## Background
A defence procurement agency is tendering navigation units for land vehicles. Each unit needs one inertial sensor assembly: a three-axis ring laser gyro with three accelerometers. The vehicles stand idle for long periods, then drive hard over rough ground among motors and magnetised steel. Army depots repair the units, so any assembly must fit any chassis.

## Goals
- Each gyro axis resolves 2.5 arcseconds a count or finer, at up to 300 degrees a second.
- The gyros keep reading through zero rate and at standstill.
- The accelerometers measure to 40 g, and the assembly withstands it.
- An outside magnetic field is cut at least twentyfold at the light paths.
- Chassis vibration above 120 Hz is at least halved at the sensors.
- A depot can change the electronics and accelerometers without disturbing the gyro's optics.

## Constraints
- Volume: 300 a year.
- Mass: 3.3 kg at most.
- Room: 190 mm long and 125 mm wide, between two chassis walls 140 mm apart. Harnesses may leave this room on one side.
- Each wall has two pairs of M3 screws. Screws in a pair are 63.5 mm apart with a 40 mm opening between them, and pair centres are 106.5 mm apart along the unit. The pairs lean 33.5 degrees from its length, mirrored.
- Working temperature: −40 to +70 °C.
- The host supplies +5 V, ±15 V, the drive voltages for the gyro and up to 1,750 V at 3 mA. The assembly may draw 7 W.
- Signals go to a 20-way and a 30-way host socket, about 95 and 130 mm from the unit's long axis near its lower end. Neither may be mated wrongly.
- The maker is a precision machining and assembly shop. It cuts no glass, and this volume will not carry press or casting dies.

**Design reasoning**

## The count sets the light path
A square ring laser gives one count for each wavelength divided by its side. At 633 nm, a 60 mm side gives 60 / 0.000633 = 94,800 counts a radian, or 2.2 arcseconds each. A 40 mm side gives 3.3, which fails. So each path is 240 mm long.

## Three gyros in one piece of glass
Three separate gyros are the obvious layout. With room for mirrors and actuators, each needs a block about 76 mm square and 24 mm thick, with its corners cut off for the mirrors, or 0.32 kg. Three weigh 0.96 kg and need twelve mirrors and three suspensions.

One glass-ceramic block does it with six mirrors at the centres of a cube's faces, each shared by two paths. It weighs 0.75 kg, and saves 0.2 kg of glass, six mirrors and two suspensions. The block stands on its diagonal, 76 mm across flats and 66 mm high, in a round can.

## Reading through zero
At low rates the two beams lock together, so the block must be rocked. All three paths lie equally inclined to the diagonal, so one rocking motion about it serves them all. A swing of ±0.07° near 400 Hz peaks at about 175°/s, of which each gyro sees 175 × 0.577 = 101°/s.

Ball bearings lose here: at 15 mm radius their races would move only 0.018 mm, and the balls would wear pits. Flexing spokes have no such contact. One hinge at one end would leave the block's 320 N at 40 g on a 41 mm arm, a 13 N m rocking moment. I put one hinge at each end.

## Spokes, plates and the bond to glass
Each hinge has six spokes, 1.1 mm thick and 8 mm high. The pair should give about 4,100 N m a radian with its piezo plates, an estimate to be tested. The block's inertia is about ½ × 0.81 kg × (0.0395 m)² = 0.00063 kg m², so it rings near 406 Hz.

At resonance, with an assumed Q of 150, full swing needs 4,100 × 0.00122 / 150 = 0.033 N m. Twenty-three plates give 0.05 N m at 50 V, and the twenty-fourth senses the motion.

The hubs are bonded to glass that hardly grows. Over 60 K, stainless steel at 10.4 ppm/K would slide 8.7 µm at 14 mm radius; Invar slides 1.1 µm. Invar it is, on a 0.2 mm bed of toughened epoxy. A jig sets the gap, so metal never props against glass.

## A housing that outgrows its block
The housing is 6061-T6 aluminium, light and easily turned. Over 60 K it outgrows the lower hinge by 22.3 ppm/K × 36.5 mm × 60 K = 0.049 mm at the screws. Clamped rigidly, the joint would creep. Three pads therefore stand on blades 2 mm thick, which give outward but are stiff round the axis.

Along the axis the housing outgrows the glass by rather more than 0.1 mm. The upper hinge hangs on a 0.3 mm spring-steel ring, screwed alternately to hinge and housing.

The housing is split because the block with its actuators is 89 mm across and could not pass the 80 mm hinge seat.

## Tuning the paths
Three mirrors move to hold the paths at resonance. Each is held by two thin membranes and driven through a thin Invar cup by two piezo discs. The discs give 3.9 N; the cup takes about 0.8 N/µm and the mirror 1.0. The stroke is 3.9 / 1.8 = 2.2 µm each way, against the 2 µm I allow for drift.

## Discharge
Six copper anodes feed one hollow aluminium cathode on the axis. Each anode carries 0.5 mA through 1 MΩ of ballast, so each leg can strike while another burns. Indium seals the electrodes and mirrors, and silicone covers the live metal of the electrodes, getter and fill tube.

## A shield with windows
A closed can of diameter D and thickness t shields by about permeability × t / D. Ferritic stainless at 0.6 mm gives 750 × 0.6 / 98 = 4.6. Reaching 20 would take 2.6 mm and about 1.3 kg, which breaks the mass limit. Annealed mu-metal at 0.6 mm gives 306 for about 0.33 kg.

Windows for the boards and the seam cost much of that. I estimate 30 at the worst spot, still to be tested.

## Hanging the can at its centre
Four bought silicone isolators carry about 2.8 of the 2.95 kg, or 0.70 kg each, against a rating of 0.75 kg. They lie in one plane through the can's axis. A 111 g brass ring near the top lifts the sprung centre by about 2.6 mm to the mounts' middle, so sideways shaking does not rock the can. Its top is drilled to trim each unit.

## Boards, wires and high voltage
At 300°/s plus dither, the fringes reach about 660 kHz, so their amplifiers belong inside the can. The gyro board lies at the top and the accelerometer board at the bottom, both drawn without their circuits. Each sends a tongue through a window to its harness terminals.

The block's fine wires are staked to the glass, and those for the board hang slack only from its top to a silicone grommet, so they hardly load the dither. High voltage enters by its own terminal. Each harness connector has a guide pin at one end and a guide socket at the other, so it cannot mate reversed; the two differ in length.

## Making three hundred a year
Housings, hinges, cups, electrodes and balance ring are turned, which keeps their working diameters true to each other. The accelerometer frame is milled. The shroud is laser-cut and rolled, and its covers are spun. All three are deburred all round before they are annealed, as raw edges on 0.6 mm sheet can cut a fitter or a depot mechanic. Shield pieces are annealed in hydrogen after their last forming, cutting or welding, which would otherwise spoil the permeability. Hardened nuts are clinched in afterwards.

Glass, mirrors, piezo parts, accelerometers and isolators are bought.

## Assembly and depot work
1. Seal the electrodes and mirrors to the block, pump and fill it, then pinch the fill tube.
2. Fit the actuators and bond on the hinges.
3. Screw the lower hinge to the base housing, lower the gyro housing over the block, and fit the spring ring and balance ring.
4. Slide on the shroud and connect the high voltage.
5. Fit the accelerometer frame from below, then the boards, covers, isolators and harnesses.

At a depot, the top cover gives access to the gyro board. The bottom cover gives access to the other board, and behind it the accelerometers. The block stays put. The host must first cut the high voltage, by an interlock still to be agreed.

## Check against the brief
- **Resolution:** met, 2.2 arcseconds a count against 2.5.
- **300°/s and zero rate:** to be tested with the amplifiers and dither running. The dither has no end stops: 100 V could swing it 0.1 × 150 / 4,100 rad, or 0.21°, so the host's drive must cap it at 0.07°. The buyer hasn't confirmed that yet.
- **40 g:** missed at the mounts, though the accelerometers are rated for it. At about 60 Hz, a steady 40 g would move the mounts 392 / 377² = 2.8 mm, beyond their 2 mm travel, so the rubber must snub. Nothing shows yet that it does, so before release the isolators must be ordered with rubber stops that catch the can within 2 mm. There the mounts hold 377² × 0.002 = 284 m/s², or 29 g, which leaves the stops (392 − 284) × 2.8 = 300 N. Their gap and stiffness, along the mounts and across them, and the knock they pass to the accelerometers have to be worked out, then tested. The model doesn't have these stops. The hinges and bonds must also be worked out at 320 N.
- **Magnetic field:** to be tested; the windows are the weak spot.
- **Vibration:** 60 Hz mounts should pass about a third at 120 Hz. To be tested.
- **Depot access:** met, as the block stays put. The harness wires are soldered to the boards, so a new board means resoldering them or changing its harness too.
- **Mass:** met, 2.95 of 3.3 kg.
- **Room:** met, 168.5 mm long over the isolator ears and about 110 mm wide at rest. Sway and rocking bring these to about 172 and 120 mm, within 190 and 125.
- **Chassis screws:** met at 63.5 and 106.5 mm, 33.5° and 140 mm between faces; the isolators' sleeves sway into the walls' openings. Fit to any chassis isn't shown: the buyer must give the walls' tolerances.
- **Temperature:** to be tested. The spring ring is stiff radially, so creep at its screws must be worked out first. The lower hinge keeps 0.29 of its 0.4 mm play at −40 °C.
- **Power:** discharge 5.25 W, accelerometers 0.9 W and gyro board 0.25 W make 6.4 W. The piezo drives and other buffers must fit in the remaining 0.6 W; to be tested.
- **Sockets:** met, 20 and 30 ways, 94 and 129 mm from the axis; guides 37 and 53 mm apart prevent a swap.
- **Volume:** met without press or casting dies.
- **Long standing:** not shown; the gas lost through glass and seals has to be worked out.

The mirror stroke and the isolators' load rating each have less than a tenth in hand. Before release, drift and disc force must be measured from −40 to +70 °C and a unit weighed; a shortfall needs stronger discs or isolators.

design.py (build123d, millimetres) builds the pieces and their assembly, and ends with product, the parts list, where each made piece names the folder of its shop programs. Its other words: bodies: what moves as one, the first standing still; joins: how the copies of a body hold; joints: a tree, each at 0 in the pose drawn; holds_by: the pair that keeps a setting, or hand, or load; cables: drawn only; order: each copy with the way it comes from, and how far; show: about six seconds of the product at work; stands: false if it is held, hung or bolted down; mounted: what a wall, door or bench holds; flexes: a piece that bends as the hinge; part_of: the larger machine; in_place: wound, tied or threaded where it sits; yearly: how many are made in a year; spec: the ratings, loads, sizes and flows of such a product; turn: leaves its place by turning; drives: what moves each axis. Part 1 of 3:

FILE: design.py
"""Inertial sensor assembly: a three-axis ring laser gyro and three accelerometers in a shielded can on four isolators."""

import functools
import math

from build123d import *


# ---------------------------------------------------------------- can
CAN_L, CAN_D = 160, 98
CAN_R = CAN_D / 2
SEAM_AT, TONGUE_AT = 162.5, 207.5  # degrees about the can's axis
SPLIT_Z = 45  # where the gyro housing stands on the base housing
WAIST_Z, WAIST_DEPTH = (70.5, 95), 1.5
LEAD = 0.5  # lead-in chamfers
BORE_D, SPIGOT_PLAY = 91, 0.12
RIM_OD, RIM_ID, RIM_GAP = 96.6, 93, 2  # the rims that carry the covers
LEDGE_T, LEDGE_ID, WEB_T, WEB_HOLE = 5.5, 65, 6.5, 16
JOINT_Z, JOINT_AT, JOINT_SINK = 52, range(30, 360, 60), 0.3  # screws between the housings
SINK_D = 6.72  # head of ISO 10642 M3
LOW_POCKET, TOP_POCKET, POCKET_DEPTH, POCKET_R = (189, 26, 24, 18), (191, 140.5, 20, 15), 3, 2.5  # degrees, height, width and length
HV_Z, HV_THREAD = 25, 6
HV_TUBE_D, HV_TUBE_L, HV_BORE, HV_PIN_D, HV_PIN_L = 4.8, 8, 2.8, 1.2, 3  # the terminal's inner pin lies deep in a tube: 17 mm of creepage to the can
HV_PLUG_T, HV_PLUG_UP = 3.5, 4.5
CLEAR = {2: 2.4, 2.5: 2.7, 3: 3.4}  # clearance holes
PITCH = {2: 0.4, 2.5: 0.45, 3: 0.5, 6: 1}
# The balance ring brings the sprung mass's centre up to that of the isolators; its top is drilled to trim each unit
SHELF_T, SHELF_ID, BALANCE_D, BALANCE_T, BALANCE_PILOT, BALANCE_PLAY = 3.5, 48, 64.4, 4, 1.5, 0.1
BALANCE_BOLT_R, BALANCE_BOLT_AT, BALANCE_CBORE, BALANCE_SINK = 28, (15, 135, 255), 5, 2.6

# ---------------------------------------------------------------- shield
SHEET, SQUEEZE = 0.6, 0.02
SHROUD_R = CAN_R + SHEET - SQUEEZE
SHROUD_Z, SEAM_GAP = (1, 158), 4
TOP_SKIRT, BOTTOM_SKIRT, COVER_CORNER = 7, 11, 2
COVER_SCREW_AT, COVER_SCREW_IN, COVER_SCREW_L, SHROUD_SCREW_HOLE = (30, 120, 300), 4.5, 4, 2.8  # three M2 at each end, through shroud and skirt into the rim
NOTCHES, NOTCH_W, NOTCH_IN, NOTCH_DEPTH, NOTCH_R = 8, 6, 2.2, 1.8, 1.1
STRIP_AT = 171  # a strip stays between the seam and the board windows
TAB_AT, SEAM_TAB_AT, PORT_AT = 249.5, 173, 273.5
TAB_MID, TAB_OFF = 83, 16.5  # tabs and ports lie in two rows about this height
PORT_NEAR, PORT_FAR, PORT_HALF = 10, 21.5, 6.25
WINDOWS = [  # from and to in degrees, from and to in height
    (STRIP_AT, 243.5, 134, CAN_L),
    (STRIP_AT, 247, 0, 34),
    (STRIP_AT, 198.5, 0, 72),
    (SEAM_AT, SEAM_TAB_AT + PORT_HALF, TAB_MID + PORT_NEAR, TAB_MID + PORT_FAR),
    *[(a - PORT_HALF, a + PORT_HALF, *sorted((TAB_MID + s * PORT_NEAR, TAB_MID + s * PORT_FAR))) for a in (TAB_AT, PORT_AT) for s in (1, -1)],
]
SHROUD_MOUNT_HOLE, SHROUD_HV_HOLE = 12, 7.5
SEAM_TAB_Z, SHROUD_NUT_WAY = TAB_MID - TAB_OFF, 5  # a way under the seam tab, for its nut and the clinching punch
LUG_Z, LUG_W, LUG_T, LUG_HOLE_R, LUG_TIP, LUG_FOOT, LUG_LEAN = (8.5, 81, 139.5), 11.5, 1.2, 57, 5, 4.5, 6.5
LUG_LEG = LUG_HOLE_R - (SHROUD_R + 2 * LUG_T - (SEAM_GAP / 2 + 2 * LUG_T) * math.sin(math.radians(LUG_LEAN))) / math.cos(math.radians(LUG_LEAN))
CLINCH_HOLE, CLINCH_H, CLINCH_SHANK, CLINCH_KNURL, CORNER_R, WASHER_D, WASHER_T = 4.2, 1.5, 0.9, 0.3, 1, 7, 0.5
SPACER_D, SPACER_BORE = 6, 3.2  # the lugs come to rest on a spacer, picked 0.2 shorter than their free gap
TAB_W, TAB_T, TAB_FOOT, TAB_RISER, TAB_LIP, TAB_BEND, TAB_TIP, TAB_THREAD = 10.5, 1, 5.5, 1.1, 7.5, 60, 3.7, 2
SEAM_TAB_FOOT_W, SEAM_TAB_FOOT_L = 4, 4
TAB_RUN = TAB_FOOT + 3 * TAB_T * math.sin(math.radians(TAB_BEND)) + TAB_RISER * math.cos(math.radians(TAB_BEND)) + TAB_LIP - TAB_TIP  # to the hole
TAB_SCREW_L = 10  # the two screws bear on the housing with their tips
TAB_NUT_HOLE, TAB_NUT_D, TAB_NUT_H, TAB_NUT_SHANK = 3.6, 4.1, 1.65, 0.8  # miniature self-clinching nut M2 under each tab
TAB_RISE = 3 * TAB_T * (1 - math.cos(math.radians(TAB_BEND))) + TAB_RISER * math.sin(math.radians(TAB_BEND))
LABEL_AT, LABEL_W, LABEL_L, LABEL_T = (20.5, 4.5), 30, 46, 0.2

# ---------------------------------------------------------------- isolators
MOUNT_Z, MOUNT_AT, MOUNT_FACE, MOUNT_LEAN = (31, 137.5), (270, 90), 70, 33.5
FLANGE_D, FLANGE_BORE, FLANGE_T, COLLAR_H, EAR_PITCH, EAR_R = 52, 41, 3, 7.5, 63.5, 4.5
SLEEVE_D, SLEEVE_L, SLEEVE_CBORE, SLEEVE_SINK = 19, 18, 6.5, 4
SEAT_D, SEAT_DEPTH = 10, 1.8  # the sleeve's spigot stands in this seat
SWAY, ROCK = 2, 2

# ---------------------------------------------------------------- dither hinges
HINGE_D, HINGE_ID, HINGE_T, HINGE_PLAY = 80, 66, 10, 0.4  # the play leaves the rim free of its bore at every temperature
HUB_D, HUB_BORE, HUB_BOSS, HUB_SINK, HUB_PLAY = 30, 22, 5, 1, 0.05
BOND_T = 0.2  # the bed of epoxy under the hub's whole face; a jig holds rim and block apart while it sets, and the pilot stays dry
HUB_PIN_R, HUB_PIN_D, HUB_PIN_L, HUB_PIN_OUT, HUB_PIN_PLAY = 13, 2.5, 6, 2.5, 0.04  # clocks each hinge on the block within 0.2 degree
SPOKE_AT, SPOKE_T, SPOKE_H = range(0, 360, 60), 1.1, 8
SPOKE_ROOT = 2.2
HINGE_BOLT_R, HINGE_PIN_AT, HINGE_PIN_D, HINGE_PIN_L, HINGE_PIN_OUT = 36.5, 105, 3, 8, 3.5
PLATE_R, PLATE_L, PLATE_H, PLATE_T = 27.5, 6, 8, 0.4  # outside radius 24, where a spoke's bend changes hand
PAD_AT, PAD_R, PAD_HOLE, BLADE_T, BLADE_HALF, OUTER_SLOT, INNER_SLOT, SLOT_PAST = (60, 180, 300), 3, 3.2, 2, 15, 4, 3, 0.3
RELIEF_R, RELIEF_CORNER, WEB_RELIEF, LEDGE_RELIEF = (32.3, 39.9), 2.1, 0.3, 0.5  # web and ledge are lowered between their pads
# The upper hinge hangs on a thin ring, screwed in turn to its rim and to the housing: stiff in twist, soft along the axis.
RING_OD, RING_ID, RING_T, RING_AT = 79.6, 66.6, 0.3, range(30, 360, 60)
FLOAT, FLOAT_BORE = 0.5, 80.6  # room above and round that hinge
PILLAR_AF, PILLAR_STUD, PILLAR_TAP, PILLAR_HOLE, PILLAR_L = 4.5, 5, 4.5, 6.4, FLOAT + LEDGE_T
DITHER = 0.07

# ---------------------------------------------------------------- laser block
PATH = 240  # each of the three square light paths
MIRROR_R = PATH / 4 / math.sqrt(2)
FACE_TILT = math.degrees(math.acos(1 / math.sqrt(3)))
BLOCK_FLAT, BLOCK_HALF = 38, 33
HINGE_IN = BLOCK_HALF - HUB_SINK + HUB_BOSS  # from the block's middle to a hinge's inner face
BLOCK_Z = MOUNT_Z[1] - HINGE_T / 2 - HINGE_IN
LOW_SEAT_Z, TOP_SEAT_Z = BLOCK_Z - HINGE_IN - HINGE_T, BLOCK_Z + HINGE_IN + HINGE_T
WEB_Z, LEDGE_Z, LEDGE_TOP = LOW_SEAT_Z - WEB_T, TOP_SEAT_Z + FLOAT, TOP_SEAT_Z + FLOAT + LEDGE_T
SHELF_TOP = LEDGE_Z + SHELF_T
OUTPUT_AT, MOVER_AT, FLAT_AT = (0, 120, 240), (60, 180, 300), range(30, 360, 60)
BEAM_BORE, WELL_D, WELL_DEPTH, AXIAL_BORE, FEED_BORE = 3, 8, 5, 12, 2.5
APERTURE_D, APERTURE_L = 1.2, 2  # one stop in each path, a little over twice the beam's width; round for an elliptical one
MIRROR_D, OUTPUT_H, GLASS_INDEX = 16, 4, 1.52
PRISM_L, PRISM_W, PRISM_H, PRISM_LEAN, PRISM_TURN, DIODE_D, DIODE_H = 5.8, 3, 5.5, 15, 135, 3, 1.6
MOVER_H, MOVER_BORE, MEMBRANE, MEMBRANE_SINK, MEMBRANE_ROOT, POST_D, PAD_H = 4.4, 13, 0.28, 0.5, 0.4, 3, 0.4
CUP_BORE, CUP_D, CUP_FOOT_D, CUP_FOOT_H, CUP_DEPTH, CUP_WEB, CUP_BOSS_D, CUP_BOSS_H = 16.1, 17.7, 20, 3, 5.6, 0.25, 4, 1.95
CUP_THREAD, CUP_WIRE_HOLE, CUP_WIRE_H, CUP_WIRE_AT, CUP_SCREW_L = 2, 1, 5, (90, 270), 3
BUSH_BORE, BUSH_L = 0.5, 1.4
DISC_D, DISC_BORE, DISC_T = 13, 4.4, 0.2
STROKE = 0.002
SEAL_T, MIRROR_SEAL, ANODE_SEAL, END_SEAL = 0.3, (15.2, 13.8), (8, 6.6), (15, 13.6)
ANODE_D, ANODE_T, ANODE_BORE, ANODE_PILOT, ANODE_PIN_D, ANODE_PIN_L, TERMINAL_D, TERMINAL_L = 9, 1.5, 4, 1.5, 2, 5.5, 2.5, 2.5
END_D, END_T, END_PILOT, PILOT_PLAY = 16, 2, 3, 0.1
CATHODE_D, CATHODE_L, CATHODE_BORE, CATHODE_DRILL, CATHODE_DEPTH = 11, 30, 9, 8.5, 27  # gas passes round it to the getter
CATHODE_BOSS_D, CATHODE_BOSS_H, CATHODE_THREAD, CATHODE_TAP = 6, 4, 2, 4.2
EYE_D, EYE_T, BARREL_AT, BARREL_D, BARREL_L = 4.5, 0.5, -4.5, 2.2, 3.5  # the ring terminal that is crimped on the high-voltage lead
FILL_D, FILL_BORE, FILL_L, PINCH_AT, PINCH_L, PINCH_RUN, PINCH_T = 4.5, 3, 18, 8.5, 1, 3, 0.3
POT_H, POT_BOSS_D, POT_COVER = 11, 8, 1  # silicone fills both hubs over the live flanges, and caps the anodes and the getter
GETTER_AT, SENSOR_AT, FOAM_AT, LOW_ROW, BALLAST_UP = 30, 150, (90, 210, 330), -14, 15
GETTER_BORE, GETTER_D, GETTER_L, GETTER_LEG_D, GETTER_LEG_L, GETTER_WAY = 5, 3, 5, 0.6, 8, 2
BALLAST, SENSOR, FOAM = (12, 6, 1.5), (5, 3, 1.5), (12, 12, 5)
BALLAST_BED = 0.15  # silicone under each resistor takes up what its alumina grows and shrinks on the glass; a jig holds place and gap while it sets
# The block's wires lie on the glass under beads of silicone: up a lane on each flat, and round the top to the sector under their socket.
LANE_ACROSS, LANE_PITCH, LANE_LIFT, LANE_STAKE_Z, LINK_STAKE_Z, RIBBON_R = 11, 0.5, 0.3, (-8, 10, 28), -29, 21.5
READOUT_STAKE, READOUT_R, CHAIN_AT, CHAIN_R = (-6, 14), 28, (120, 240), 30  # beside each output mirror, and under the block between the actuators
STAKE_L, STAKE_WALL, STAKE_GAP, STAKE_WAY, RIBBON_WAY = 3, 0.8, 0.6, 2.2, 8.2
GROMMET_BORE, GROMMET_T, GROMMET_SINK, EYE_R = 12, 3, 1, 9  # silicone in the balance ring holds the wires again, after their slack

# ---------------------------------------------------------------- accelerometers
FRAME_W, FRAME_H, FRAME_CORNER, STEP_H, STEP_TO, STEP_R = 48, 26, 4, 15, 9, 5.5
FRAME_BOLTS, FRAME_CBORE = [(19, -19.5), (-19.5, 19), (-19.5, -19.5)], 6
FRAME_PINS, FRAME_PIN_D, FRAME_PIN_L = [(19, 19), (-19, -9)], 3, 8
LEADWAY_W, LEADWAY_DEPTH = 5, 3
ACCEL_D, ACCEL_PLAY, ACCEL_PILOT, ACCEL_FLANGE, ACCEL_HEAD, ACCEL_PINS, ACCEL_EARS, ACCEL_EAR_R = 22, 0.05, 10, 2.5, 4, 2, 29, 3
ACCEL_Z_AT, ACCEL_BORE_DEPTH, ACCEL_TAP = (-5, -5), 10.5, 6.5

# ---------------------------------------------------------------- boards
BOARD_D, BOARD_T, TOP_BOARD_Z, LOW_BOARD_Z = 92.5, 1.6, 151, 13  # heights of the faces that look inward; the covers clear the tongues by 0.4
TONGUE_W, TONGUE_REACH, SLOT_W, SLOT_DEPTH = 50, 56, 60, 0.8
BOARD_BOLT_R, BOARD_BOLT_AT, BOARD_TAP, BOARD_EYE = 43, (50, 130, 230, 310), 6, 24
ROW_PITCH, ROW_OUT, ROW_H, ROW_SLEEVE, ROW_PIN, ROW_HOLE = 2.54, 54, 10.5, 2.7, 0.9, 1
GYRO_ROW, ACCEL_ROW = (11, -5.5), (15, 0)  # terminals in each of two rows, and their middle across the tongue
PLUG_PITCH, SOCKET_H, SOCKET_BACK, SOCKET_MOUTH, PLUG_OUT, PLUG_IN = 1.25, 3.4, 1.6, 2.6, 1.2, 3  # Molex PicoBlade 53261 and 51021
SOCKET_R, FAR_SOCKET_R, DROP_R, DROP_SLOT = 21, 27.5, 37.3, (5, 11)
# Sockets: ways, degrees on the board, radius, and whether the mouth looks outward.
GYRO_SOCKETS = {"readout 1": (3, 180, SOCKET_R, False), "readout 2": (3, 300, SOCKET_R, False), "readout 3": (3, 60, SOCKET_R, False),
                "dither": (5, 0, SOCKET_R, False), "anodes": (6, 240, SOCKET_R, False), "path": (7, 120, SOCKET_R, False)}
ACCEL_SOCKETS = {"x": (6, TONGUE_AT, FAR_SOCKET_R, True), "y": (6, TONGUE_AT - 90, FAR_SOCKET_R, True),
                 "z": (6, TONGUE_AT - 225, SOCKET_R, False), "frame": (3, TONGUE_AT - 315, SOCKET_R, False)}

# ---------------------------------------------------------------- harnesses
WIRE_D, FINE_D, SENSOR_CABLE_D, HV_LEAD_D = 0.9, 0.4, 1.5, 1.2
CONTACT_PITCH, CONTACT_ROWS, CONTACT_D, CONTACT_OUT, CONTACT_TAIL = 3.2, 2.6, 1.1, 4.2, 7
SHELL_H, SHELL_T, SHELL_END, GUIDE_D, GUIDE_END = 9.5, 7, 6.3, 2.6, 2.2
GUIDE_PIN_D, GUIDE_PLAY = 1.8, 0.05  # a guide pin at one end and a guide socket at the other: turned round, pin meets pin before the contacts do
BOOT_GAP, BOOT_L, BOOT_D = 2.5, 7.5, 3.3
GRIP = 0.04  # interference of plugs and guide pins
LONG_PLUG = (15, (-127.7, 20, 4.5), -2, 54)  # contacts in a row, middle of the mating face, heading, tilt
SHORT_PLUG = (10, (-93, -15, 3.9), 15, 34)
# The middle line of each bundle, and how loosely its wires lie there (1: laced tight).
LONG_RUN = [(-49, -25.5, 38, 1), (-47, -29.5, 46, 1), (-47, -31.5, 52.5, 1), (-50.5, -31, 61.5, 1), (-56.5, -28, 70.5, 1), (-65, -22.5, 76.5, 1),
            (-74.5, -16, 80, 1.45), (-84.5, -8.5, 85, 1.25), (-94, -1.5, 90.5, 1), (-107.5, 8.5, 97.5, 1), (-117, 16, 99.5, 1), (-126, 23.5, 99.5, 1),
            (-132.5, 29, 96.5, 1.35), (-138.5, 34.5, 87.5, 1.8), (-139.5, 36.5, 76, 1.8), (-136.5, 35, 65.5, 1), (-133.5, 33.5, 56.5, 1),
            (-129, 31, 46.5, 1.1), (-126.5, 30, 35, 1)]
SHORT_RUN = [(-51.5, -22, 126, 1), (-52, -21.5, 122, 1), (-54.5, -20, 117, 1.1), (-58, -17.5, 115.5, 1.1), (-61.5, -15.5, 116.5, 1), (-67.5, -10.5, 119.5, 1),
             (-75, -5, 121, 1), (-83.5, 1.5, 117.5, 1), (-94.5, 9.5, 112.5, 1), (-100, 13, 110.5, 1.1), (-103, 15.5, 105.5, 1), (-106.5, 17, 96.5, 1),
             (-110.5, 19, 86, 1), (-115, 21, 76.5, 1), (-115.5, 20, 64.5, 1.45), (-113, 17, 51.5, 1), (-110.5, 15, 42.5, 1), (-107.5, 12, 34.5, 1.15), (-105, 9.5, 25.5, 1)]
LONG_RINGS, SHORT_RINGS = ((4, 0.71), (10, 1.71), (16, 2.71)), ((1, 0), (7, 1.16), (12, 2.16))  # wires in each layer, and its radius in wire diameters
LONG_BORE, SHORT_BORE, WRAP_T, TIE_W, TIE_T, FAN_NECK = 6.1, 5.1, 0.55, 2.2, 0.6, 3.2
LONG_TIES, SHORT_TIES = (0, 1, 2, 5, 11, 18), (0, 1, 4, 8, 13, 18)  # at these points of the run
LONG_WRAPS = {"sleeve": (2, 5), "wrap": (8, 11), "tape": (15, 16)}
SHORT_WRAPS = {"sleeve": (4, 7), "wrap": (9, 13), "tape": (15, 16)}
CROSSING, LASH_W, LASH_T = (9, 11), 3, 1.2  # the points of the two runs that are lashed together
TAPE_TURNS = ((True, 8.4), (True, 10.2), (False, 12.2))  # thicker turns of the lashing tape: on the long run or not, and where
TIE_EYE_AT, TIE_EYE_D, TIE_EYE_HOLE, TIE_EYE_T, TIE_EYE_FACE = (-117, 5.5, 89), 7.5, 3.2, 1.4, (0.2, -0.6, 0.8)  # the eye by which the host ties the junction down

BASE = (Align.CENTER, Align.CENTER, Align.MIN)
TOP = (Align.CENTER, Align.CENTER, Align.MAX)


# ================================================================ helpers
def polar(r, degrees):
    return r * math.cos(math.radians(degrees)), r * math.sin(math.radians(degrees))


def half_section(points):
    """The outline (r, z) of a turned piece."""
    with BuildSketch(Plane.XZ) as sketch:
        with BuildLine():
            Polyline(*points, close=True)
        make_face()
    return sketch.sketch


def bent_strip(start, legs, bends, t):
    """The section of a strip that begins at x = start with its underside on z = 0; the inner bend radius is t."""
    at, heading, under, over = Vector(start, 0), 0, [], []
    for leg, bend in zip(legs, [*bends, 0]):
        up, run = Vector(*polar(1, heading + 90)), Vector(*polar(leg, heading))
        under.append(Edge.make_line(at, at + run))
        over.append(Edge.make_line(at + up * t, at + run + up * t))
        at += run
        if bend:
            centre = at + up * (2 * t if bend > 0 else -t)
            for edges, p in ((under, at), (over, at + up * t)):
                edges.append(Edge.make_three_point_arc(*[centre + (p - centre).rotate(Axis.Z, bend * f) for f in (0, 0.5, 1)]))
            at, heading = under[-1] @ 1, heading + bend
    ends = [Edge.make_line(under[0] @ 0, over[0] @ 0), Edge.make_line(under[-1] @ 1, over[-1] @ 1)]
    return Plane.XZ * Face(Wire(under + over + ends))


def on_wall(degrees, z, r=CAN_R):
    """A place on the can's side: z points outward, y up."""
    return Location(Plane((*polar(r, degrees), z), x_dir=(*polar(1, degrees + 90), 0), z_dir=(*polar(1, degrees), 0)))


def on_face(degrees, upper):
    """A mirror's seat on the block, from the block's middle."""
    return Rot(0, 0, degrees) * Rot(0, FACE_TILT if upper else 180 - FACE_TILT, 0) * Pos(0, 0, MIRROR_R)


def on_flat(degrees, z=0):
    return on_wall(degrees, z, BLOCK_FLAT)


def point(place, x=0, y=0, z=0):
    return (place * Pos(x, y, z)).position


def way(place, x=0, y=0, z=1):
    return point(place, x, y, z) - point(place)


FLIP = Rot(180, 0, 0)
WALL = (CAN_D - HINGE_D) / 2
BLOCK = Pos(0, 0, BLOCK_Z)
OUTPUTS, MOVERS = [on_face(a, True) for a in OUTPUT_AT], [on_face(a, False) for a in MOVER_AT]
ENDS = [FLIP * Pos(0, 0, BLOCK_HALF - HUB_SINK), Pos(0, 0, BLOCK_HALF - HUB_SINK)]
HINGES = [Pos(0, 0, LOW_SEAT_Z), Pos(0, 0, TOP_SEAT_Z) * Rot(0, 180, 0)]
ELECTRODES = [*[on_flat(a) for a in FLAT_AT], on_flat(GETTER_AT, LOW_ROW)]
FRAME = Pos(0, 0, WEB_Z)
FRAME_SENSOR = FRAME * on_wall(270, -STEP_H / 2, FRAME_W / 2)
ACCEL_SEATS = [on_wall(0, -FRAME_H / 2, FRAME_W / 2), on_wall(90, -FRAME_H / 2, FRAME_W / 2), Pos(*ACCEL_Z_AT, -STEP_H) * FLIP * Rot(0, 0, 45)]
GYRO_BOARD = Pos(0, 0, TOP_BOARD_Z) * Rot(0, 0, TONGUE_AT)
ACCEL_BOARD = Pos(0, 0, LOW_BOARD_Z) * Rot(0, 0, TONGUE_AT) * FLIP
BOARD_BOLTS = [polar(BOARD_BOLT_R, a) for a in BOARD_BOLT_AT]
HINGE_BOLTS = [polar(HINGE_BOLT_R, a) for a in SPOKE_AT]
RING_BOLTS = [polar(HINGE_BOLT_R, a) for a in RING_AT]
PAD_BOLTS = [polar(HINGE_BOLT_R, a) for a in PAD_AT]
BALANCE_BOLTS = [polar(BALANCE_BOLT_R, a) for a in BALANCE_BOLT_AT]
HINGE_PIN, HUB_PIN = polar(HINGE_BOLT_R, HINGE_PIN_AT), (0, HUB_PIN_R)
TOP_COVER, BOTTOM_COVER = Pos(0, 0, CAN_L) * Rot(0, 0, SEAM_AT) * FLIP, Location()
COVER_SCREW_Z = (COVER_SCREW_IN, CAN_L - COVER_SCREW_IN)
TOP_COVER_HOLES = [SEAM_AT - a for a in COVER_SCREW_AT]
CATHODE_LUG = BLOCK * ENDS[0] * Pos(0, 0, END_T + CATHODE_BOSS_H)
HV_SEAT = on_wall(SEAM_AT, HV_Z)
HV_PLUG = HV_SEAT * Pos(0, 0, -WALL - HV_TUBE_L)
PLATES = [Rot(0, 0, a) * Pos(PLATE_R, side * SPOKE_T / 2, HINGE_T - SPOKE_H / 2) * Rot(-90 * side, 0, 0) for a in SPOKE_AT for side in (-1, 1)]


def poled(place):
    """A dither plate is poled along its z, and is laid so that this points anticlockwise seen from above: one of a spoke's two with its plus face out, the other with it in.
    With the spokes earthed and the outer faces on one line, one grows as the other shrinks, and all twelve spokes of both hinges turn the block the same way."""
    return place if way(place).dot(Vector(0, 0, 1).cross(place.position)) > 0 else place * Pos(0, 0, PLATE_T) * FLIP


# ================================================================ housings
GYRO_OUTSIDE = [(CAN_R - LEAD, SPLIT_Z), (CAN_R, SPLIT_Z + LEAD), (CAN_R, WAIST_Z[0] - WAIST_DEPTH), (CAN_R - WAIST_DEPTH, WAIST_Z[0]),
                (CAN_R - WAIST_DEPTH, WAIST_Z[1]), (CAN_R, WAIST_Z[1] + WAIST_DEPTH)]
GYRO_RIM = [(CAN_R, CAN_L - TOP_SKIRT), (RIM_OD / 2, CAN_L - TOP_SKIRT), (RIM_OD / 2, CAN_L - RIM_GAP - LEAD), (RIM_OD / 2 - LEAD, CAN_L - RIM_GAP)]
GYRO_RECESS = [(RIM_ID / 2 + LEAD, CAN_L - RIM_GAP), (RIM_ID / 2, CAN_L - RIM_GAP - LEAD), (RIM_ID / 2, TOP_BOARD_Z), (HINGE_D / 2, TOP_BOARD_Z),
               (HINGE_D / 2, LEDGE_TOP), (LEDGE_ID / 2, LEDGE_TOP), (LEDGE_ID / 2, SHELF_TOP), (SHELF_ID / 2, SHELF_TOP)]
GYRO_BORE = [(SHELF_ID / 2, LEDGE_Z), (FLOAT_BORE / 2, LEDGE_Z), (FLOAT_BORE / 2, TOP_SEAT_Z - HINGE_T), (FLOAT_BORE / 2 + 1, TOP_SEAT_Z - HINGE_T - 1),
             (BORE_D / 2, TOP_SEAT_Z - HINGE_T - 1), (BORE_D / 2, SPLIT_Z + LEAD), (BORE_D / 2 + LEAD, SPLIT_Z)]
SPIGOT_R, SPIGOT_TOP = (BORE_D - SPIGOT_PLAY) / 2, LOW_SEAT_Z + HINGE_T
BASE_RIM = [(RIM_OD / 2 - LEAD, RIM_GAP), (RIM_OD / 2, RIM_GAP + LEAD), (RIM_OD / 2, BOTTOM_SKIRT), (CAN_R, BOTTOM_SKIRT)]
BASE_SPIGOT = [(CAN_R, SPLIT_Z - LEAD), (CAN_R - LEAD, SPLIT_Z), (SPIGOT_R, SPLIT_Z), (SPIGOT_R, SPIGOT_TOP - LEAD), (SPIGOT_R - LEAD, SPIGOT_TOP)]
BASE_SEAT = [(HINGE_D / 2 + LEAD, SPIGOT_TOP), (HINGE_D / 2, SPIGOT_TOP - LEAD), (HINGE_D / 2, LOW_SEAT_Z), (WEB_HOLE / 2, LOW_SEAT_Z)]
BASE_ROOM = [(WEB_HOLE / 2, WEB_Z), (HINGE_D / 2, WEB_Z), (HINGE_D / 2, LOW_BOARD_Z), (RIM_ID / 2, LOW_BOARD_Z), (RIM_ID / 2, RIM_GAP + LEAD), (RIM_ID / 2 + LEAD, RIM_GAP)]
SLIP, PRESS = 0.05, 0.01  # a dowel's play in the piece that lifts off it, and its interference in the other


def reliefs(pads):
    """The stretches of a bolt circle between its pads."""
    with BuildSketch() as sketch:
        Circle(RELIEF_R[1])
        Circle(RELIEF_R[0], mode=Mode.SUBTRACT)
        with PolarLocations(HINGE_BOLT_R, len(pads), pads[0]):
            Rectangle(HINGE_D / 4, 2 * PAD_R, mode=Mode.SUBTRACT)
        fillet(sketch.vertices(), RELIEF_CORNER)
    return sketch.sketch


PAD_ROUND = PAD_R + OUTER_SLOT / 2  # the outer slot's middle line goes round the pad at this radius
INNER_SLOT_R = HINGE_BOLT_R - OUTER_SLOT / 2 - BLADE_T - INNER_SLOT / 2


def outer_slot():
    """It frees a blade and its pad from the wall."""
    with BuildSketch() as slot:
        with Locations((HINGE_BOLT_R, 0)):
            Circle(PAD_R + OUTER_SLOT)
            Circle(PAD_R, mode=Mode.SUBTRACT)
            Rectangle(2 * OUTER_SLOT, 2 * BLADE_HALF, align=(Align.MAX, Align.CENTER), mode=Mode.SUBTRACT)
        with Locations(*[(HINGE_BOLT_R, side * (BLADE_HALF + PAD_ROUND) / 2) for side in (-1, 1)]):
            SlotCenterToCenter(BLADE_HALF - PAD_ROUND, OUTER_SLOT, rotation=90)
    return slot.sketch


def pocket(degrees, z, width, length):
    with BuildSketch(Plane(on_wall(degrees, z))) as sketch:
        RectangleRounded(width, length, POCKET_R)
    return sketch.sketch


def make_gyro_housing():
    with BuildPart() as housing:
        revolve(half_section(GYRO_OUTSIDE + GYRO_RIM + GYRO_RECESS + GYRO_BORE), Axis.Z)
        with Locations(GYRO_BOARD * Pos(CAN_R / 2, 0, -SLOT_DEPTH)):  # way out for the board's tongue
            Box(CAN_R, SLOT_W, 2 * TOP_SKIRT, mode=Mode.SUBTRACT, align=BASE)
        with Locations(*[GYRO_BOARD * Pos(*p) for p in BOARD_BOLTS]):
            Hole(2.5 / 2, BOARD_TAP)
        with Locations(Pos(0, 0, LEDGE_TOP)):  # ways for the hinge's pillars, and the screws of both rings
            with Locations(*HINGE_BOLTS):
                Hole(PILLAR_HOLE / 2, LEDGE_T)
            with Locations(*RING_BOLTS):
                Hole(3 / 2, LEDGE_T)
            with Locations(*BALANCE_BOLTS):
                Hole(2.5 / 2, LEDGE_T)
        extrude(Pos(0, 0, LEDGE_TOP) * reliefs(RING_AT), LEDGE_RELIEF, (0, 0, -1), mode=Mode.SUBTRACT)  # the hinge ring lies on the six pads that stay
        with Locations(*[on_wall(a, MOUNT_Z[1]) for a in MOUNT_AT]):  # isolator seats
            CounterBoreHole(3 / 2, SEAT_D / 2, SEAT_DEPTH, WALL + 1)
        with Locations(*[on_wall(a, JOINT_Z) for a in JOINT_AT]):
            CounterSinkHole(CLEAR[3] / 2, SINK_D / 2 + JOINT_SINK, WALL, 90)
        with Locations(*[on_wall(a, COVER_SCREW_Z[1]) for a in COVER_SCREW_AT]):
            Hole(2 / 2, COVER_SCREW_L)
        extrude(pocket(*TOP_POCKET), -POCKET_DEPTH, mode=Mode.SUBTRACT)
    return housing.part


def make_base_housing():
    with BuildPart() as housing:
        revolve(half_section(BASE_RIM + BASE_SPIGOT + BASE_SEAT + BASE_ROOM), Axis.Z)
        with Locations(ACCEL_BOARD * Pos(CAN_R / 2, 0, -SLOT_DEPTH)):  # way out for the board's tongue
            Box(CAN_R, SLOT_W, 2 * BOTTOM_SKIRT, mode=Mode.SUBTRACT, align=BASE)
        with Locations(*[ACCEL_BOARD * Pos(*p) for p in BOARD_BOLTS]):
            Hole(2.5 / 2, BOARD_TAP)
        with BuildSketch(Plane.XY.offset(WEB_Z - SLOT_PAST)):  # two slots leave each blade standing
            with PolarLocations(0, len(PAD_AT), PAD_AT[0]):
                add(outer_slot())
            with PolarLocations(INNER_SLOT_R, len(PAD_AT), PAD_AT[0]):
                SlotCenterToCenter(2 * BLADE_HALF, INNER_SLOT, rotation=90)
        extrude(amount=SPIGOT_TOP, mode=Mode.SUBTRACT)
        extrude(Pos(0, 0, LOW_SEAT_Z) * reliefs(PAD_AT), WEB_RELIEF, (0, 0, -1), mode=Mode.SUBTRACT)
        with Locations(Pos(0, 0, LOW_SEAT_Z)):  # screws and dowels of hinge and frame
            with Locations(*PAD_BOLTS):
                Hole(PAD_HOLE / 2, WEB_T)
            with Locations(HINGE_PIN):  # this dowel only finds the place; the blades keep it
                Hole((HINGE_PIN_D + HINGE_PLAY) / 2, WEB_T)
            with Locations(*FRAME_BOLTS):
                Hole(3 / 2, WEB_T)
            with Locations(*FRAME_PINS):
                Hole((FRAME_PIN_D - PRESS) / 2, WEB_T)
        with Locations(*[on_wall(a, MOUNT_Z[0]) for a in MOUNT_AT]):  # isolator seats
            CounterBoreHole(3 / 2, SEAT_D / 2, SEAT_DEPTH, WALL + 1)
        with Locations(*[on_wall(a, JOINT_Z) for a in JOINT_AT]):
            Hole(3 / 2, WALL + 1)
        with Locations(*[on_wall(a, COVER_SCREW_Z[0]) for a in COVER_SCREW_AT]):
            Hole(2 / 2, COVER_SCREW_L)
        with Locations(HV_SEAT):
            Hole(HV_THREAD / 2, WALL + 1)
        extrude(pocket(*LOW_POCKET), -POCKET_DEPTH, mode=Mode.SUBTRACT)
    return housing.part


BALANCE_PILOT_R = (SHELF_ID - BALANCE_PLAY) / 2
BALANCE_OUTSIDE = [(BALANCE_PILOT_R - LEAD, -BALANCE_PILOT), (BALANCE_PILOT_R, LEAD - BALANCE_PILOT), (BALANCE_PILOT_R, 0), (BALANCE_D / 2, 0), (BALANCE_D / 2, BALANCE_T)]
BALANCE_INSIDE = [(BOARD_EYE / 2, BALANCE_T), (BOARD_EYE / 2, LEAD - BALANCE_PILOT), (BOARD_EYE / 2 + LEAD, -BALANCE_PILOT)]


def make_balance_ring():
    with BuildPart() as ring:
        revolve(half_section(BALANCE_OUTSIDE + BALANCE_INSIDE), Axis.Z)
        with Locations(*[(*p, BALANCE_T) for p in BALANCE_BOLTS]):
            CounterBoreHole(CLEAR[2.5] / 2, BALANCE_CBORE / 2, BALANCE_SINK)
    return ring.part


# ================================================================ dither hinge
HINGE_R, HUB_TOP = (HINGE_D - HINGE_PLAY) / 2, HINGE_T + HUB_BOSS - BOND_T
HINGE_OUTSIDE = [(HINGE_R - LEAD, 0), (HINGE_R, LEAD), (HINGE_R, HINGE_T - LEAD), (HINGE_R - LEAD, HINGE_T),
                 (HUB_D / 2, HINGE_T), (HUB_D / 2, HUB_TOP - 0.3), (HUB_D / 2 - 0.3, HUB_TOP)]
HINGE_INSIDE = [(HUB_BORE / 2, HUB_TOP), (HUB_BORE / 2, HINGE_T - SPOKE_H), (HINGE_ID / 2, HINGE_T - SPOKE_H), (HINGE_ID / 2, 0)]
SECTOR_IN, SECTOR_OUT = HUB_D / 2 + 0.5, HINGE_ID / 2 - 0.2


def hinge_sectors():
    """The six openings that leave the spokes standing."""
    with BuildSketch() as sectors:
        Circle(SECTOR_OUT)
        Circle(SECTOR_IN, mode=Mode.SUBTRACT)
        with PolarLocations((SECTOR_IN + SECTOR_OUT) / 2, len(SPOKE_AT)):
            Rectangle(HINGE_ID / 2, SPOKE_T, mode=Mode.SUBTRACT)
        fillet(sectors.vertices(), SPOKE_ROOT)
    return sectors.sketch


def make_dither_hinge():
    """Twelve spokes with their plates give about 4,100 N m a radian: with 0.00063 kg m2 they ring near 400 Hz, and bear 80 MPa at full swing."""
    with BuildPart() as hinge:
        revolve(half_section(HINGE_OUTSIDE + HINGE_INSIDE), Axis.Z)
        extrude(hinge_sectors(), HINGE_T, mode=Mode.SUBTRACT)
        with Locations(Pos(0, 0, HINGE_T)):
            with Locations(*HINGE_BOLTS):
                Hole(3 / 2)
            with Locations(HINGE_PIN):
                Hole((HINGE_PIN_D - PRESS) / 2)
            with Locations(HUB_PIN):
                Hole((HUB_PIN_D - PRESS) / 2)
    return hinge.part


def make_pillar():
    """A male-female standoff: it is screwed into the upper hinge before the housing comes over it."""
    with BuildPart() as pillar:
        with BuildSketch():
            RegularPolygon(PILLAR_AF / 2, 6, major_radius=False)
        extrude(amount=PILLAR_L)
        Cylinder(3 / 2, PILLAR_STUD, align=TOP)
        with Locations((0, 0, PILLAR_L)):
            Hole(3 / 2, PILLAR_TAP)
    return pillar.part


def make_hinge_ring():
    with BuildPart() as ring:
        with BuildSketch():
            Circle(RING_OD / 2)
            Circle(RING_ID / 2, mode=Mode.SUBTRACT)
            with Locations(*HINGE_BOLTS, *RING_BOLTS):
                Circle(CLEAR[3] / 2, mode=Mode.SUBTRACT)
        extrude(amount=RING_T)
    return ring.part


# ================================================================ laser block and what is sealed to it
def make_laser_block():
    """A cube on its diagonal, with two corners and six edges ground away. Twelve bores join the middles of its faces; every bore is drilled straight from outside.
    Each anode burns along half of its own slanting bore to the nearest output mirror's well, and on down that well's one feed to the cathode.
    So no current has two ways, and each path has two equal arms that run against each other."""
    seats, bore_l = OUTPUTS + MOVERS, PATH / 4 - WELL_D / 2
    with BuildPart() as block:
        with BuildSketch():
            RegularPolygon(BLOCK_FLAT, 6, major_radius=False)
        extrude(amount=BLOCK_HALF, both=True)
        with Locations(*seats):
            Box(2 * MIRROR_R, 2 * MIRROR_R, MIRROR_R, align=BASE, mode=Mode.SUBTRACT)
            Hole(WELL_D / 2, WELL_DEPTH)
        for k, a in enumerate(seats):
            for b in seats[:k]:
                side = b.position - a.position
                if side.length > PATH / 4 + 1:
                    continue
                with Locations(Plane(a.position + side / 2, z_dir=side)):
                    if max(a.position.Z, b.position.Z) > 0:
                        Cylinder(BEAM_BORE / 2, bore_l, mode=Mode.SUBTRACT)
                    else:  # the dark side between two moving mirrors is bored from both ends, and keeps the stop in its middle
                        Cylinder(APERTURE_D / 2, APERTURE_L, mode=Mode.SUBTRACT)
                        with Locations(Pos(0, 0, APERTURE_L / 2), FLIP * Pos(0, 0, APERTURE_L / 2)):
                            Cylinder(BEAM_BORE / 2, (bore_l - APERTURE_L) / 2, align=BASE, mode=Mode.SUBTRACT)
        Hole(AXIAL_BORE / 2)
        with Locations(*OUTPUTS):  # the feeds open into the axial bore just over the cathode's mouth; the mirrors close them
            Hole(FEED_BORE / 2, MIRROR_R - AXIAL_BORE / 2)
        with Locations(*ENDS):
            Cylinder((HUB_D + HUB_PLAY) / 2, HUB_SINK, align=BASE, mode=Mode.SUBTRACT)
        with Locations(*[Pos(*HUB_PIN) * end for end in ENDS]):
            Hole((HUB_PIN_D + HUB_PIN_PLAY) / 2, HUB_PIN_OUT + LEAD)
        with Locations(*[on_flat(a) for a in FLAT_AT]):
            Hole(ANODE_BORE / 2, BLOCK_FLAT - PATH / 8 + BEAM_BORE / 3)
        with Locations(on_flat(GETTER_AT, LOW_ROW)):
            CounterBoreHole(GETTER_WAY / 2, GETTER_BORE / 2, ANODE_PILOT + GETTER_LEG_L + GETTER_L + 1, BLOCK_FLAT)
        for places, size in ((seats, MIRROR_SEAL), (ELECTRODES, ANODE_SEAL), (ENDS, END_SEAL)):  # moats for the indium
            with Locations(*places):
                add(make_seal(size), mode=Mode.SUBTRACT)
    return block.part


def make_seal(size):
    with BuildPart() as seal:
        Cylinder(size[0] / 2, SEAL_T, align=TOP)
        Hole(size[1] / 2)
    return seal.part


def make_output_mirror():
    with BuildPart() as mirror_disc:  # two of these concave mirrors focus each path; their hollow of a few micrometres is drawn flat
        Cylinder(MIRROR_D / 2, OUTPUT_H, align=BASE)
        chamfer(mirror_disc.edges().filter_by(GeomType.CIRCLE), 0.3)
    return mirror_disc.part


# The two beams of one path leave an output mirror 27.7 degrees to either side of its axis, in a plane at 45 degrees to the seat's x; the prism is turned into that plane.
# Each is thrown back totally by a flank, 1 mm up. They cross on the prism's half-mirror, 2.7 mm up, 3.8 mm up.
# The beams of the mirror's other path pass 0.6 mm beside the prism. So each of the three paths is read at one mirror.
BEAM_ANGLE = math.asin(math.sin(math.radians(45)) / GLASS_INDEX)
BEAM_SLOPE, FLANK_SLOPE, FOLD_SLOPE = (math.tan(a) for a in (BEAM_ANGLE, math.radians(PRISM_LEAN), BEAM_ANGLE + 2 * math.radians(PRISM_LEAN)))
FOLD_H = (PRISM_L / 2 - OUTPUT_H * BEAM_SLOPE) / (BEAM_SLOPE + FLANK_SLOPE)
EXIT_H = (PRISM_L + FOLD_H * (FOLD_SLOPE - FLANK_SLOPE)) / (FOLD_SLOPE + FLANK_SLOPE)
PRISMS = [seat * Pos(0, 0, OUTPUT_H) * Rot(0, 0, PRISM_TURN) for seat in OUTPUTS]
DIODES = [prism * Pos(PRISM_L / 2 - EXIT_H * FLANK_SLOPE, 0, EXIT_H) * Rot(0, 90 - PRISM_LEAN, 0) for prism in PRISMS]


def make_combiner():
    with BuildPart() as prism:  # two halves, cemented on a half-mirror at x = 0 with a slight wedge that spreads the fringes; drawn as one
        with BuildSketch(Plane.XZ):
            Trapezoid(PRISM_L, PRISM_H, 90 - PRISM_LEAN, align=(Align.CENTER, Align.MIN))
        extrude(amount=PRISM_W / 2, both=True)
    return prism.part


def make_photodiode():
    with BuildPart() as diode:
        Cylinder(DIODE_D / 2, DIODE_H, align=BASE)
    return diode.part


def moving_mirror():
    """The section of post, membranes and ring. The membranes are etched, and rounded at their roots; the outside air presses the post in by 4.8 micrometres, at 24 MPa."""
    inside, span = POST_D / 2, (MOVER_BORE - POST_D) / 2
    with BuildSketch(Plane.XZ) as section:
        Rectangle(MIRROR_D / 2, MOVER_H, align=Align.MIN)
        Rectangle(POST_D / 2, MOVER_H + PAD_H, align=Align.MIN)
        with Locations((inside, MEMBRANE_SINK + MEMBRANE)):
            RectangleRounded(span, MOVER_H - MEMBRANE_SINK - 2 * MEMBRANE, MEMBRANE_ROOT, align=Align.MIN, mode=Mode.SUBTRACT)
        with Locations((inside, -MEMBRANE_SINK)):
            RectangleRounded(span, 2 * MEMBRANE_SINK, MEMBRANE_ROOT, align=Align.MIN, mode=Mode.SUBTRACT)
    return section.sketch


def make_mirror_ring():
    """The fixed ring of a moving mirror, with its two membranes."""
    with BuildPart() as ring:
        revolve(moving_mirror(), Axis.Z)
        Hole(POST_D / 2 + MEMBRANE_ROOT)
    return ring.part


def make_mirror_post():
    with BuildPart() as post:
        revolve(moving_mirror(), Axis.Z)
        Cylinder(POST_D / 2 + MEMBRANE_ROOT, MOVER_H + PAD_H, align=BASE, mode=Mode.INTERSECT)
    return post.part


CUP_TOP = CUP_DEPTH + CUP_WEB
CUP_OUTSIDE = [(CUP_FOOT_D / 2, 0), (CUP_FOOT_D / 2, CUP_FOOT_H), (CUP_D / 2, CUP_FOOT_H), (CUP_D / 2, CUP_TOP), (CUP_BOSS_D / 2, CUP_TOP), (CUP_BOSS_D / 2, CUP_TOP + CUP_BOSS_H)]
CUP_INSIDE = [(CUP_THREAD / 2, CUP_TOP + CUP_BOSS_H), (CUP_THREAD / 2, CUP_DEPTH), (CUP_BORE / 2, CUP_DEPTH), (CUP_BORE / 2, 0.3), (CUP_BORE / 2 + 0.3, 0)]


def make_actuator_cup():
    """Its floor is the diaphragm that the two piezo discs bow. Each disc has a line of its own; both rest at 62.5 V, and one rises toward 125 V as the other falls toward 0,
    so neither is ever driven against its poling. That gives 3.9 N each way, or 2 micrometres against floor and mirror, which take 0.8 and 1.0 N a micrometre."""
    with BuildPart() as cup:
        revolve(half_section(CUP_OUTSIDE + CUP_INSIDE), Axis.Z)
        with Locations(*[on_wall(a, CUP_WIRE_H, CUP_D / 2) for a in CUP_WIRE_AT]):  # for the inner disc's wires
            Hole(CUP_WIRE_HOLE / 2, CUP_D - CUP_BORE)
    return cup.part


def make_piezo_disc():
    with BuildPart() as disc:
        Cylinder(DISC_D / 2, DISC_T, align=BASE)
        Hole(DISC_BORE / 2)
    return disc.part


ANODE_PILOT_R, END_PILOT_R = (ANODE_BORE - PILOT_PLAY) / 2, (AXIAL_BORE - PILOT_PLAY) / 2

ANODE_INNER = [(ANODE_PIN_D / 2 - 0.3, -ANODE_PIN_L), (ANODE_PIN_D / 2, 0.3 - ANODE_PIN_L), (ANODE_PIN_D / 2, -ANODE_PILOT), (ANODE_PILOT_R - 0.3, -ANODE_PILOT),
               (ANODE_PILOT_R, 0.3 - ANODE_PILOT), (ANODE_PILOT_R, 0), (ANODE_D / 2, 0)]
ANODE_OUTER = [(ANODE_D / 2, ANODE_T), (TERMINAL_D / 2, ANODE_T), (TERMINAL_D / 2, ANODE_T + TERMINAL_L)]
CATHODE_INNER = [(CATHODE_D / 2 - 0.3, -CATHODE_L), (CATHODE_D / 2, 0.3 - CATHODE_L), (CATHODE_D / 2, -END_PILOT - 0.5), (END_PILOT_R, -END_PILOT), (END_PILOT_R, 0), (END_D / 2, 0)]
CATHODE_TOP = END_T + CATHODE_BOSS_H
CATHODE_OUTER = [(END_D / 2, END_T), (CATHODE_BOSS_D / 2, END_T), (CATHODE_BOSS_D / 2, CATHODE_TOP)]
CATHODE_HOLLOW = [(CATHODE_BORE / 2, CATHODE_DEPTH - CATHODE_L), (CATHODE_BORE / 2, 0.3 - CATHODE_L), (CATHODE_BORE / 2 + 0.3, -CATHODE_L)]
FILL_INNER = [(END_PILOT_R - 0.3, -END_PILOT), (END_PILOT_R, 0.3 - END_PILOT), (END_PILOT_R, 0), (END_D / 2, 0)]
FILL_TOP = END_T + FILL_L
FILL_OUTER = [(END_D / 2, END_T), (FILL_D / 2, END_T), (FILL_D / 2, FILL_TOP)]
PINCH_W = math.pi * FILL_D / 2


def make_anode():
    with BuildPart() as anode:
        revolve(half_section([(0, -ANODE_PIN_L), *ANODE_INNER, *ANODE_OUTER, (0, ANODE_T + TERMINAL_L)]), Axis.Z)
    return anode.part


def make_cathode():
    """Its hollow is bored and polished, which also rounds its mouth; the oxide skin that stops sputtering is grown on the pump stand."""
    floor = CATHODE_DEPTH - CATHODE_L
    with BuildPart() as cathode:
        revolve(half_section([*CATHODE_INNER, *CATHODE_OUTER, (0, CATHODE_TOP), (0, floor + CATHODE_DRILL / 2 * math.tan(math.radians(20))), (CATHODE_DRILL / 2, floor),
                              *CATHODE_HOLLOW]), Axis.Z)
        with Locations((0, 0, CATHODE_TOP)):  # for the screw of the lead's ring terminal
            Hole(CATHODE_THREAD / 2, CATHODE_TAP)
    return cathode.part


def make_cathode_lug():
    with BuildPart() as lug:
        with BuildSketch():
            Circle(EYE_D / 2)
            with Locations((BARREL_AT, 0)):
                Circle(BARREL_D / 2)
            make_hull()
        extrude(amount=EYE_T)
        Hole(CLEAR[2] / 2)
        with Locations((BARREL_AT, 0, EYE_T)):
            Cylinder(BARREL_D / 2 - 0.1, BARREL_L, align=BASE)
            Cylinder(HV_LEAD_D / 2, BARREL_L, align=BASE, mode=Mode.SUBTRACT)
    return lug.part


def open_fill_tube():
    """The fill tube as it is turned and sealed to the block: open from end to end, for the pump stand's coupling."""
    with BuildPart() as tube:
        revolve(half_section([*FILL_INNER, *FILL_OUTER, (FILL_BORE / 2, FILL_TOP), (FILL_BORE / 2, -END_PILOT)]), Axis.Z)
    return tube.part


def make_fill_tube():
    """After pumping and filling, the annealed tube is pinched below the coupling: the jaws squeeze both walls to a fifth of their thickness, which welds them cold."""
    with BuildPart() as tube:
        add(open_fill_tube())
        with Locations((0, 0, PINCH_AT)):
            Cylinder(FILL_D, PINCH_L + 2 * PINCH_RUN, mode=Mode.SUBTRACT)
            Box(PINCH_W, PINCH_T, PINCH_L)
        for side in (-1, 1):
            weld, mouth = (Plane.XY.offset(PINCH_AT + side * (PINCH_L / 2 + run)) for run in (0, PINCH_RUN))
            with BuildSketch(weld):
                Rectangle(PINCH_W, PINCH_T)
            with BuildSketch(mouth):
                Circle(FILL_D / 2)
            loft()
            with Locations(mouth):
                Cone(FILL_BORE / 2, 0, PINCH_RUN, rotation=(90 + 90 * side, 0, 0), align=BASE, mode=Mode.SUBTRACT)
    return tube.part


def make_getter():
    """A pellet with its own heater, on two thin legs 1 mm clear of the glass, so that its indium stays under 100 C.
    It is fired once, on the pump stand, between the flange and the glassed-in centre pin."""
    with BuildPart() as getter:
        revolve(half_section([(0, -ANODE_PILOT), ((GETTER_BORE - PILOT_PLAY) / 2, -ANODE_PILOT), ((GETTER_BORE - PILOT_PLAY) / 2, 0), (ANODE_D / 2, 0), *ANODE_OUTER,
                              (0, ANODE_T + TERMINAL_L)]), Axis.Z)
        with Locations(*[(side * GETTER_D / 3, 0, -ANODE_PILOT) for side in (-1, 1)]):
            Cylinder(GETTER_LEG_D / 2, GETTER_LEG_L, align=TOP)
        with Locations((0, 0, -ANODE_PILOT - GETTER_LEG_L)):
            Cylinder(GETTER_D / 2, GETTER_L, align=TOP)
    return getter.part


def make_cathode_potting():
    with BuildPart() as potting:
        Cylinder(HUB_BORE / 2, POT_H, align=BASE)
        revolve(half_section([(0, 0), (END_D / 2, 0), *CATHODE_OUTER, (0, CATHODE_TOP)]), Axis.Z, mode=Mode.SUBTRACT)
        with Locations((0, 0, CATHODE_TOP)):
            add(make_cathode_lug(), mode=Mode.SUBTRACT)
            Cylinder(EYE_D / 2 - 0.2, EYE_T + CATHODE_THREAD, align=BASE, mode=Mode.SUBTRACT)
        with Locations((BARREL_AT, 0, CATHODE_TOP)):
            Cylinder(HV_LEAD_D / 2, POT_H, align=BASE, mode=Mode.SUBTRACT)
    return potting.part


def make_fill_potting():
    """The fill tube floats at the discharge's voltage, so it is buried too."""
    with BuildPart() as potting:
        Cylinder(HUB_BORE / 2, POT_H, align=BASE)
        Cylinder(POT_BOSS_D / 2, FILL_TOP + POT_COVER, align=BASE)
        add(make_fill_tube(), mode=Mode.SUBTRACT)
        Cylinder(FILL_BORE / 2 + 0.1, FILL_TOP, align=BASE, mode=Mode.SUBTRACT)
    return potting.part


def make_electrode_cap():
    top = ANODE_T + TERMINAL_L
    with BuildPart() as cap:
        revolve(half_section([(ANODE_D / 2, 0), *ANODE_OUTER, (0, top), (0, top + POT_COVER), (TERMINAL_D / 2 + POT_COVER, top + POT_COVER),
                              (ANODE_D / 2 + POT_COVER, ANODE_T + POT_COVER), (ANODE_D / 2 + POT_COVER, 0)]), Axis.Z)
        with Locations(Pos(0, 0, top - 1) * Rot(-90, 0, 0)):  # where an anode's wire leaves
            Cylinder(BUSH_BORE / 2, ANODE_D, align=BASE, mode=Mode.SUBTRACT)
    return cap.part


def make_stake(width):
    """A bead of silicone over wires that run along y."""
    with BuildPart() as stake:
        Box(width + 2 * STAKE_WALL, STAKE_L, STAKE_GAP + STAKE_WALL, align=BASE)
        fillet(stake.edges().group_by(Axis.Z)[-1], STAKE_GAP)
        Box(width, STAKE_L, STAKE_GAP, align=BASE, mode=Mode.SUBTRACT)
    return stake.part


def make_grommet():
    with BuildPart() as grommet:
        Cylinder(BOARD_EYE / 2, GROMMET_T, align=TOP)
        Hole(GROMMET_BORE / 2)
        for ways, degrees, _, _ in GYRO_SOCKETS.values():
            with Locations(Rot(0, 0, degrees) * Pos(EYE_R, 0)):
                Box(STAKE_GAP, ways * PLUG_PITCH, GROMMET_T, align=TOP, mode=Mode.SUBTRACT)
    return grommet.part


def make_slab(size):
    """Piezo plates, resistors, temperature sensors and foam pads: length along y."""
    with BuildPart() as slab:
        Box(size[1], size[0], size[2], align=BASE)
    return slab.part


# ================================================================ accelerometers
def make_accelerometer_frame():
    """It hangs under the base housing's web; its three seats stand at right angles."""
    with BuildPart() as frame:
        with BuildSketch():
            RectangleRounded(FRAME_W, FRAME_W, FRAME_CORNER)
        extrude(amount=-FRAME_H)
        with BuildSketch(Plane.XY.offset(-FRAME_H)):
            with Locations((STEP_TO - FRAME_W / 2, STEP_TO - FRAME_W / 2)):
                RectangleRounded(FRAME_W, FRAME_W, STEP_R)
        extrude(amount=FRAME_H - STEP_H, mode=Mode.SUBTRACT)
        with BuildSketch():  # way for the high-voltage lead
            SlotCenterPoint((-FRAME_W / 4, 0), (0, 0), LEADWAY_W)
        extrude(amount=-LEADWAY_DEPTH, mode=Mode.SUBTRACT)
        with Locations(*ACCEL_SEATS):
            Hole(ACCEL_D / 2, ACCEL_BORE_DEPTH)
            Cone(ACCEL_D / 2, ACCEL_D / 2 + 0.3, 0.3, align=TOP, mode=Mode.SUBTRACT)
            with GridLocations(ACCEL_EARS, 0, 2, 1):
                Hole(2.5 / 2, ACCEL_TAP)
        with Locations(*[Pos(x, y, -FRAME_H) * FLIP for x, y in FRAME_BOLTS]):
            CounterBoreHole(CLEAR[3] / 2, FRAME_CBORE / 2, FRAME_H - STEP_H, FRAME_H)
        with Locations(*FRAME_PINS):
            Hole((FRAME_PIN_D + SLIP) / 2, FRAME_PIN_L / 2 + 1)
    return frame.part


def make_accelerometer():
    with BuildPart() as sensor:
        with BuildSketch():
            Circle(ACCEL_D / 2 + 1)
            with GridLocations(ACCEL_EARS, 0, 2, 1):
                Circle(ACCEL_EAR_R)
            make_hull()
        extrude(amount=ACCEL_FLANGE)
        with GridLocations(ACCEL_EARS, 0, 2, 1):
            Hole(CLEAR[2.5] / 2)
        Cylinder((ACCEL_D - ACCEL_PLAY) / 2, ACCEL_PILOT, align=TOP)
        Cylinder(ACCEL_D / 2, ACCEL_FLANGE + ACCEL_HEAD, align=BASE)
        chamfer(sensor.edges().group_by(Axis.Z)[0] + sensor.edges().group_by(Axis.Z)[-1], LEAD)
        Cylinder(ACCEL_EAR_R, ACCEL_FLANGE + ACCEL_HEAD + ACCEL_PINS, align=BASE)
    return sensor.part


# ================================================================ shield
SEAM_HALF = math.degrees(SEAM_GAP / 2 / CAN_R)
COVER_SCREWS = [on_wall(a, z, SHROUD_R) for z in COVER_SCREW_Z for a in COVER_SCREW_AT]


def make_shroud():
    def patch(start, z0, z1, more=0):
        return Rot(0, 0, start) * half_section([(SHROUD_R - SHEET - more, z0), (SHROUD_R + more, z0), (SHROUD_R + more, z1), (SHROUD_R - SHEET - more, z1)])

    with BuildPart() as shroud:
        revolve(patch(SEAM_AT + SEAM_HALF, *SHROUD_Z), Axis.Z, 360 - 2 * SEAM_HALF)
        for start, end, z0, z1 in WINDOWS:
            revolve(patch(start, z0, z1, 1), Axis.Z, end - start, mode=Mode.SUBTRACT)
        with Locations(*[on_wall(a, z, SHROUD_R) for a in MOUNT_AT for z in MOUNT_Z]):
            Hole(SHROUD_MOUNT_HOLE / 2, 3)
        with Locations(on_wall(SEAM_AT, HV_Z, SHROUD_R)):
            Hole(SHROUD_HV_HOLE / 2, 3)
        with Locations(*COVER_SCREWS):
            Hole(SHROUD_SCREW_HOLE / 2, 3)
        with Locations(on_wall(SEAM_TAB_AT, SEAM_TAB_Z, SHROUD_R)):
            Hole(SHROUD_NUT_WAY / 2, 3)
    return shroud.part


def make_cover(skirt, holes):
    """A shallow cup with its flat on z = 0."""
    with BuildPart() as cover:
        Cylinder(CAN_R, skirt, align=BASE)
        fillet(cover.edges().sort_by(Axis.Z)[0], COVER_CORNER)
        offset(amount=-SHEET, openings=cover.faces().sort_by(Axis.Z)[-1])
        with Locations(*[on_wall(a, COVER_SCREW_IN) for a in holes]):
            Hole(CLEAR[2] / 2, 3)
    return cover.part


def make_top_cover():
    with BuildPart() as cover:
        add(make_cover(TOP_SKIRT, TOP_COVER_HOLES))
        with BuildSketch():
            with PolarLocations(CAN_R - NOTCH_IN + NOTCH_W / 2, NOTCHES):
                RectangleRounded(NOTCH_W, NOTCH_W, NOTCH_R)
        extrude(amount=NOTCH_DEPTH, mode=Mode.SUBTRACT)
    return cover.part


def make_bottom_cover():
    return make_cover(BOTTOM_SKIRT, COVER_SCREW_AT)


def make_lug(hole):
    """The ear lies on z = 0 with its hole at the origin; the foot leans to lie on the shroud."""
    with BuildPart() as lug:
        extrude(bent_strip(-LUG_TIP, (LUG_TIP + LUG_LEG, LUG_FOOT), (90 - LUG_LEAN,), LUG_T), LUG_W / 2, both=True)
        fillet(lug.edges().filter_by(Axis.Z).group_by(Axis.X)[0], CORNER_R)
        Hole(hole / 2)
    return lug.part


def make_screw_lug():
    return make_lug(CLEAR[3])


def make_nut_lug():
    return make_lug(CLINCH_HOLE)
